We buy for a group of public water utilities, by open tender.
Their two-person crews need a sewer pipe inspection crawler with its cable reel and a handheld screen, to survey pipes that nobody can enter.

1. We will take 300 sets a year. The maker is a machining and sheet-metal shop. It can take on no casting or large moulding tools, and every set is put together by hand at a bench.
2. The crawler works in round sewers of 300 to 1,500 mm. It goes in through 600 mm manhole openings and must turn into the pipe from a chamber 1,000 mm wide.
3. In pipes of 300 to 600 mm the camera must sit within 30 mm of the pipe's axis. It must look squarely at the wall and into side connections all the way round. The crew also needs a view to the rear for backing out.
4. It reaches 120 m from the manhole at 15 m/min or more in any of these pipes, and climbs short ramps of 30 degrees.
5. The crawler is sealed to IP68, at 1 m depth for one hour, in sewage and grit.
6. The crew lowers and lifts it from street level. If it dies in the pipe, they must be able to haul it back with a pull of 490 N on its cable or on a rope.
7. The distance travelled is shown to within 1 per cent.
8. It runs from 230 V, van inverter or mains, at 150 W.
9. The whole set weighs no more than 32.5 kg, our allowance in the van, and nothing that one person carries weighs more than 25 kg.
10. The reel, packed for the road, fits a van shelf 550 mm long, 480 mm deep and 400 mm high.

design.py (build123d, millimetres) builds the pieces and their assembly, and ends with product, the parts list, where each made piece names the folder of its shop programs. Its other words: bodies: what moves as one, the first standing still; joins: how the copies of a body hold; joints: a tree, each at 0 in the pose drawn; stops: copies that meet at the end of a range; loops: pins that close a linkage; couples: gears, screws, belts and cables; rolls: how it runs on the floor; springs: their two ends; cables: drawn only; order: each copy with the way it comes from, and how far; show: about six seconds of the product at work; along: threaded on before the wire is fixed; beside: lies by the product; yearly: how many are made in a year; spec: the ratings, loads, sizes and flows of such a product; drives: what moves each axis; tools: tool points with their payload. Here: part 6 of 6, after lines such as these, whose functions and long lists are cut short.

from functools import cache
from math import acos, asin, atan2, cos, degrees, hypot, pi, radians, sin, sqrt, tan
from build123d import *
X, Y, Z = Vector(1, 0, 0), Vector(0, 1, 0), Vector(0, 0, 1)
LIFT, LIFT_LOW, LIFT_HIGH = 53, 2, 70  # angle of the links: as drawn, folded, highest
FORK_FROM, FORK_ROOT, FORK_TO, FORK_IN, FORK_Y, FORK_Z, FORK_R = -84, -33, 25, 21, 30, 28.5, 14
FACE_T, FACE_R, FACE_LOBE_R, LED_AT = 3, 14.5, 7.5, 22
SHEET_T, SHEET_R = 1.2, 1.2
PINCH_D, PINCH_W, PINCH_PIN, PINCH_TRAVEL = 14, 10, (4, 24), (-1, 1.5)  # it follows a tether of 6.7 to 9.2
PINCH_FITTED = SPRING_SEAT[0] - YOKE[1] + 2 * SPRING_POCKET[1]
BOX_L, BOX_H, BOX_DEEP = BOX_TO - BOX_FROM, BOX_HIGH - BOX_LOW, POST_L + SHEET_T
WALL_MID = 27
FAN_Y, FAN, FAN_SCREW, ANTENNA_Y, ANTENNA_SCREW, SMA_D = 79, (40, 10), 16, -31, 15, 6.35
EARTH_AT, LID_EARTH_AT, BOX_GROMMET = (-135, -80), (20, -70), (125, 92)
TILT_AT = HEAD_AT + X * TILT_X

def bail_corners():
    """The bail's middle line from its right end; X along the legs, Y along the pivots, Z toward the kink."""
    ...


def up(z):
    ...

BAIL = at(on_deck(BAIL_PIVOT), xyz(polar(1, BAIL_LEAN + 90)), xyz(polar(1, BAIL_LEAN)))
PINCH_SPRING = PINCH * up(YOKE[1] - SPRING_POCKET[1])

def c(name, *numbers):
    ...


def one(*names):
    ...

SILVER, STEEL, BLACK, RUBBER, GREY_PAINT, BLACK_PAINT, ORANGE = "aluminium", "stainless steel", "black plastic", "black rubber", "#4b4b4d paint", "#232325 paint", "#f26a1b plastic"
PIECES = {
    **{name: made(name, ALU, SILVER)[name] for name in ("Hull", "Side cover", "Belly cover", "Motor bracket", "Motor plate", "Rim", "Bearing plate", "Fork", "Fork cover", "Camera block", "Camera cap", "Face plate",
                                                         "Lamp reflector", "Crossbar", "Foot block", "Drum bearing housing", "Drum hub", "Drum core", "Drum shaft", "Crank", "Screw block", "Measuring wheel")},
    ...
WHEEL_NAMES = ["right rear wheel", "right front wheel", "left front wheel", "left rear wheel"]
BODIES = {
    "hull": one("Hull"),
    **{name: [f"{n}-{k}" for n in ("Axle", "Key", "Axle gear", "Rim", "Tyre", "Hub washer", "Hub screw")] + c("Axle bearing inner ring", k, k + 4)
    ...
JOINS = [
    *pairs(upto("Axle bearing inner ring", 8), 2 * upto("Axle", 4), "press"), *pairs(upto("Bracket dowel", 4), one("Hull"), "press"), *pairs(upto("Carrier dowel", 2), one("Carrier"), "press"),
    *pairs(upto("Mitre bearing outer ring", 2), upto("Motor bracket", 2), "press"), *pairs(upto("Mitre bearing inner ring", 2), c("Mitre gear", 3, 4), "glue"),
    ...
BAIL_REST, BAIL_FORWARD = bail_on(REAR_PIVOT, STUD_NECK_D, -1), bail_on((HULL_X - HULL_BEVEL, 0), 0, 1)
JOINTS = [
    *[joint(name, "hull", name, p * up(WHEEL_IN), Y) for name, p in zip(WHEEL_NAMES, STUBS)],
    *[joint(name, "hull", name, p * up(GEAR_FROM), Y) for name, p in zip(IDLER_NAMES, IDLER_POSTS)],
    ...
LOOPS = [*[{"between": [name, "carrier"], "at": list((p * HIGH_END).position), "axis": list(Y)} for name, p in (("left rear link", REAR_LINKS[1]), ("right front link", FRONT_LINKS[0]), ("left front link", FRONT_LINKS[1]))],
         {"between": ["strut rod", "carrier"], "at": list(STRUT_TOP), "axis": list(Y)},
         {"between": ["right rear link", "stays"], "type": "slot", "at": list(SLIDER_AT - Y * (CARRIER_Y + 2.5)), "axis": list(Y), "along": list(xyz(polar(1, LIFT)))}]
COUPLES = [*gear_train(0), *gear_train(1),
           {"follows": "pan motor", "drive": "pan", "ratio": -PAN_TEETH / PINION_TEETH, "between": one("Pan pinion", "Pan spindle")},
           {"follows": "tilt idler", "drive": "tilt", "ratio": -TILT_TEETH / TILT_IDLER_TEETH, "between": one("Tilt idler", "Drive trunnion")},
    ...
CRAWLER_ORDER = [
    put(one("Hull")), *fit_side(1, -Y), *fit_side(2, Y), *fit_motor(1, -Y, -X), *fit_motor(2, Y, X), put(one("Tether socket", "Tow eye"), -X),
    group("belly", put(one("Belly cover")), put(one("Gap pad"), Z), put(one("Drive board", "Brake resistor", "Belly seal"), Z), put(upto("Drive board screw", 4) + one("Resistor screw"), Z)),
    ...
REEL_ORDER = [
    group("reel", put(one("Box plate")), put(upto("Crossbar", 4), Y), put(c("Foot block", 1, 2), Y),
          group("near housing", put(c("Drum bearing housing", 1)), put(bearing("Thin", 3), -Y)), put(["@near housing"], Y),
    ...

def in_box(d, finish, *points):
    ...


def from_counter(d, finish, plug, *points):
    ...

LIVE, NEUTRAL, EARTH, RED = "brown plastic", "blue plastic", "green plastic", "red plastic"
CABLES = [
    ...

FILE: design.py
    in_box(2.4, LIVE, (-135, 92, 27), (-122, 86, 25), (-107, 77, 22), (-100, 83, 22), (-100, 90, 22)),
    in_box(2.4, NEUTRAL, (-132.5, -37, 27), (-121, -30, 39), (-108, 20, 45), (-100, 70, 35), (-100, 90, 32)),
    in_box(2.4, LIVE, (-85, 90, 22), (-86, 60, 14), (-98, 14, 11), (-98, 0.5, 11)), in_box(2.4, NEUTRAL, (-85, 90, 32), (-80, 60, 20), (-88, 14, 11), (-88, 0.5, 11)),
    in_box(2.4, EARTH, (-132.5, -30, 21), (-123, -40, 17), (-127, -64, 9), (-133, -76.5, 4)), in_box(2.4, EARTH, (-131.5, -81, 4), (-123, -84, 8), (-114.5, -85, 10)),
    in_box(2.4, EARTH, (-137, -83, 4), (-140, -89, 18), (-128, -88, 36), (-90, -40, 40), (-45, -90, 41), (0, -72, 45), (LID_EARTH_AT[0] - 3.5, LID_EARTH_AT[1], BOX_DEEP - 2.6)),
    in_box(2.4, RED, (-70, 0.5, 22), (-74, 15, 23), (-100, 24, 24), (-118.5, 24, 24)), in_box(2.4, RED, (-118.5, 32, 31), (-90, 42, 31), (-40, 40, 27), (-19, 30.5, 20)),
    in_box(2.4, RUBBER, (-55, 0.5, 22), (-48, 16, 21), (-20.5, 25, 20)), from_counter(3, RED, "supply", (39, 58, 24), (32, 25, 20), (28, 0.5, 16)),
    from_counter(2, RUBBER, "router", (69, 61, 20), (72, 50, 17)), from_counter(1.6, RED, "modem", (22, 82, 18), (16, 82, 10), (10, 82, 6)),
    from_counter(1.6, RED, "fan", (90, 80, 20), (120, 70, 17), (BOX_L / 2 - SHEET_T - FAN[1], 69, 10)),
    in_box(2.4, RUBBER, (-8, 64, 6), (-7, 52, 10), (-6, 43, 16), (-5.5, 35.2, 18)), in_box(2.4, RUBBER, (10, 68, 6), (18, 60, 9), (32, 44, 12), (62, 38, 14)),
    in_box(1.6, RUBBER, (122, -24, 14), (134, -29, 22), (BOX_L / 2 - 8, ANTENNA_Y, WALL_MID)),
]

BAIL_TOP = (BAIL * Pos(bail_corners()[4])).position

product = {
    "name": "Sewer inspection crawler with cable reel",
    "yearly": 300,
    "pieces": PIECES,
    "bodies": BODIES,
    "joins": JOINS,
    "joints": JOINTS,
    "loops": LOOPS,
    "couples": COUPLES,
    "stops": [*[{"joint": "lift", "at": angle - LIFT, "between": one("Clamp screw", "Rear link")} for angle in (LIFT_LOW, LIFT_HIGH)],
              {"joint": "bail", "at": BAIL_REST, "between": one("Bail", "Rest stud")}, {"joint": "bail", "at": BAIL_FORWARD, "between": one("Bail", "Hull")},
              *[{"joint": "pinch yoke", "at": end, "between": c("Pinch pin", k) + one("Cheek")} for k, end in enumerate(PINCH_TRAVEL, 1)]],
    "springs": [{"copy": "Pinch spring-1", "from": ["pinch yoke", list(PINCH_SPRING.position)], "to": ["carriage", list((PINCH_SPRING * up(PINCH_FITTED)).position)]}],
    "drives": [*[{"joint": name, "by": c("Drive motor", k) + c("Drive motor shaft", k), "rated": 3.8, "peak": 5.7, "speed": 300} for k, name in enumerate(WHEEL_NAMES[::2], 1)],
               {"joint": "pan", "by": one("Head motor", "Pan motor shaft"), "rated": 0.75, "peak": 1.2, "speed": 36},
               {"joint": "tilt", "by": ["Head motor-2", "Tilt motor shaft-1"], "rated": 0.5, "peak": 0.8, "speed": 45}],
    "tools": [{"on": "Face plate-1", "at": list(TILT_AT + X * (FORK_TO + FACE_T)), "payload_kg": 0}],
    # only the crawler rolls, and the reel and the tablet stay where they stand
    "rolls": {"along": list(X), "wheels": [[name, f"Tyre-{k}"] for k, name in enumerate(WHEEL_NAMES, 1)]},
    "beside": one("Tablet", "Tablet screen", "Tie strap"),
    "cables": CABLES,
    "order": CRAWLER_ORDER + REEL_ORDER,
    "show": [{"move": {"bail": BAIL_REST, "lift": LIFT_LOW - LIFT}, "seconds": 1.2},
             {"light": True, "move": {"roll": 300, "reel stays behind": 300, "drum": 155, "measuring wheel": -1080, "pinch roller": 2455, "sheave 1": 617, "sheave 2": 617}, "seconds": 2},
             {"move": {"lift": 0}, "seconds": 1},
             {"move": {"tilt": 90}, "seconds": 0.7},
             {"move": {"pan": 360}, "seconds": 2, "steady": True},
             {"move": {"tilt": -45}, "seconds": 0.7}],
    "spec": {"grams": 32500, "volts": 230, "watts": 150, "ip": 68, "loads": [*[{"on": name, "newtons": 490, "way": list(-X)} for name in one("Tether socket", "Tow eye")],
             {"on": "Bail-1", "newtons": 120, "at": list(BAIL_TOP), "way": list((BAIL_TOP - BAIL.position).normalized())}]},
}
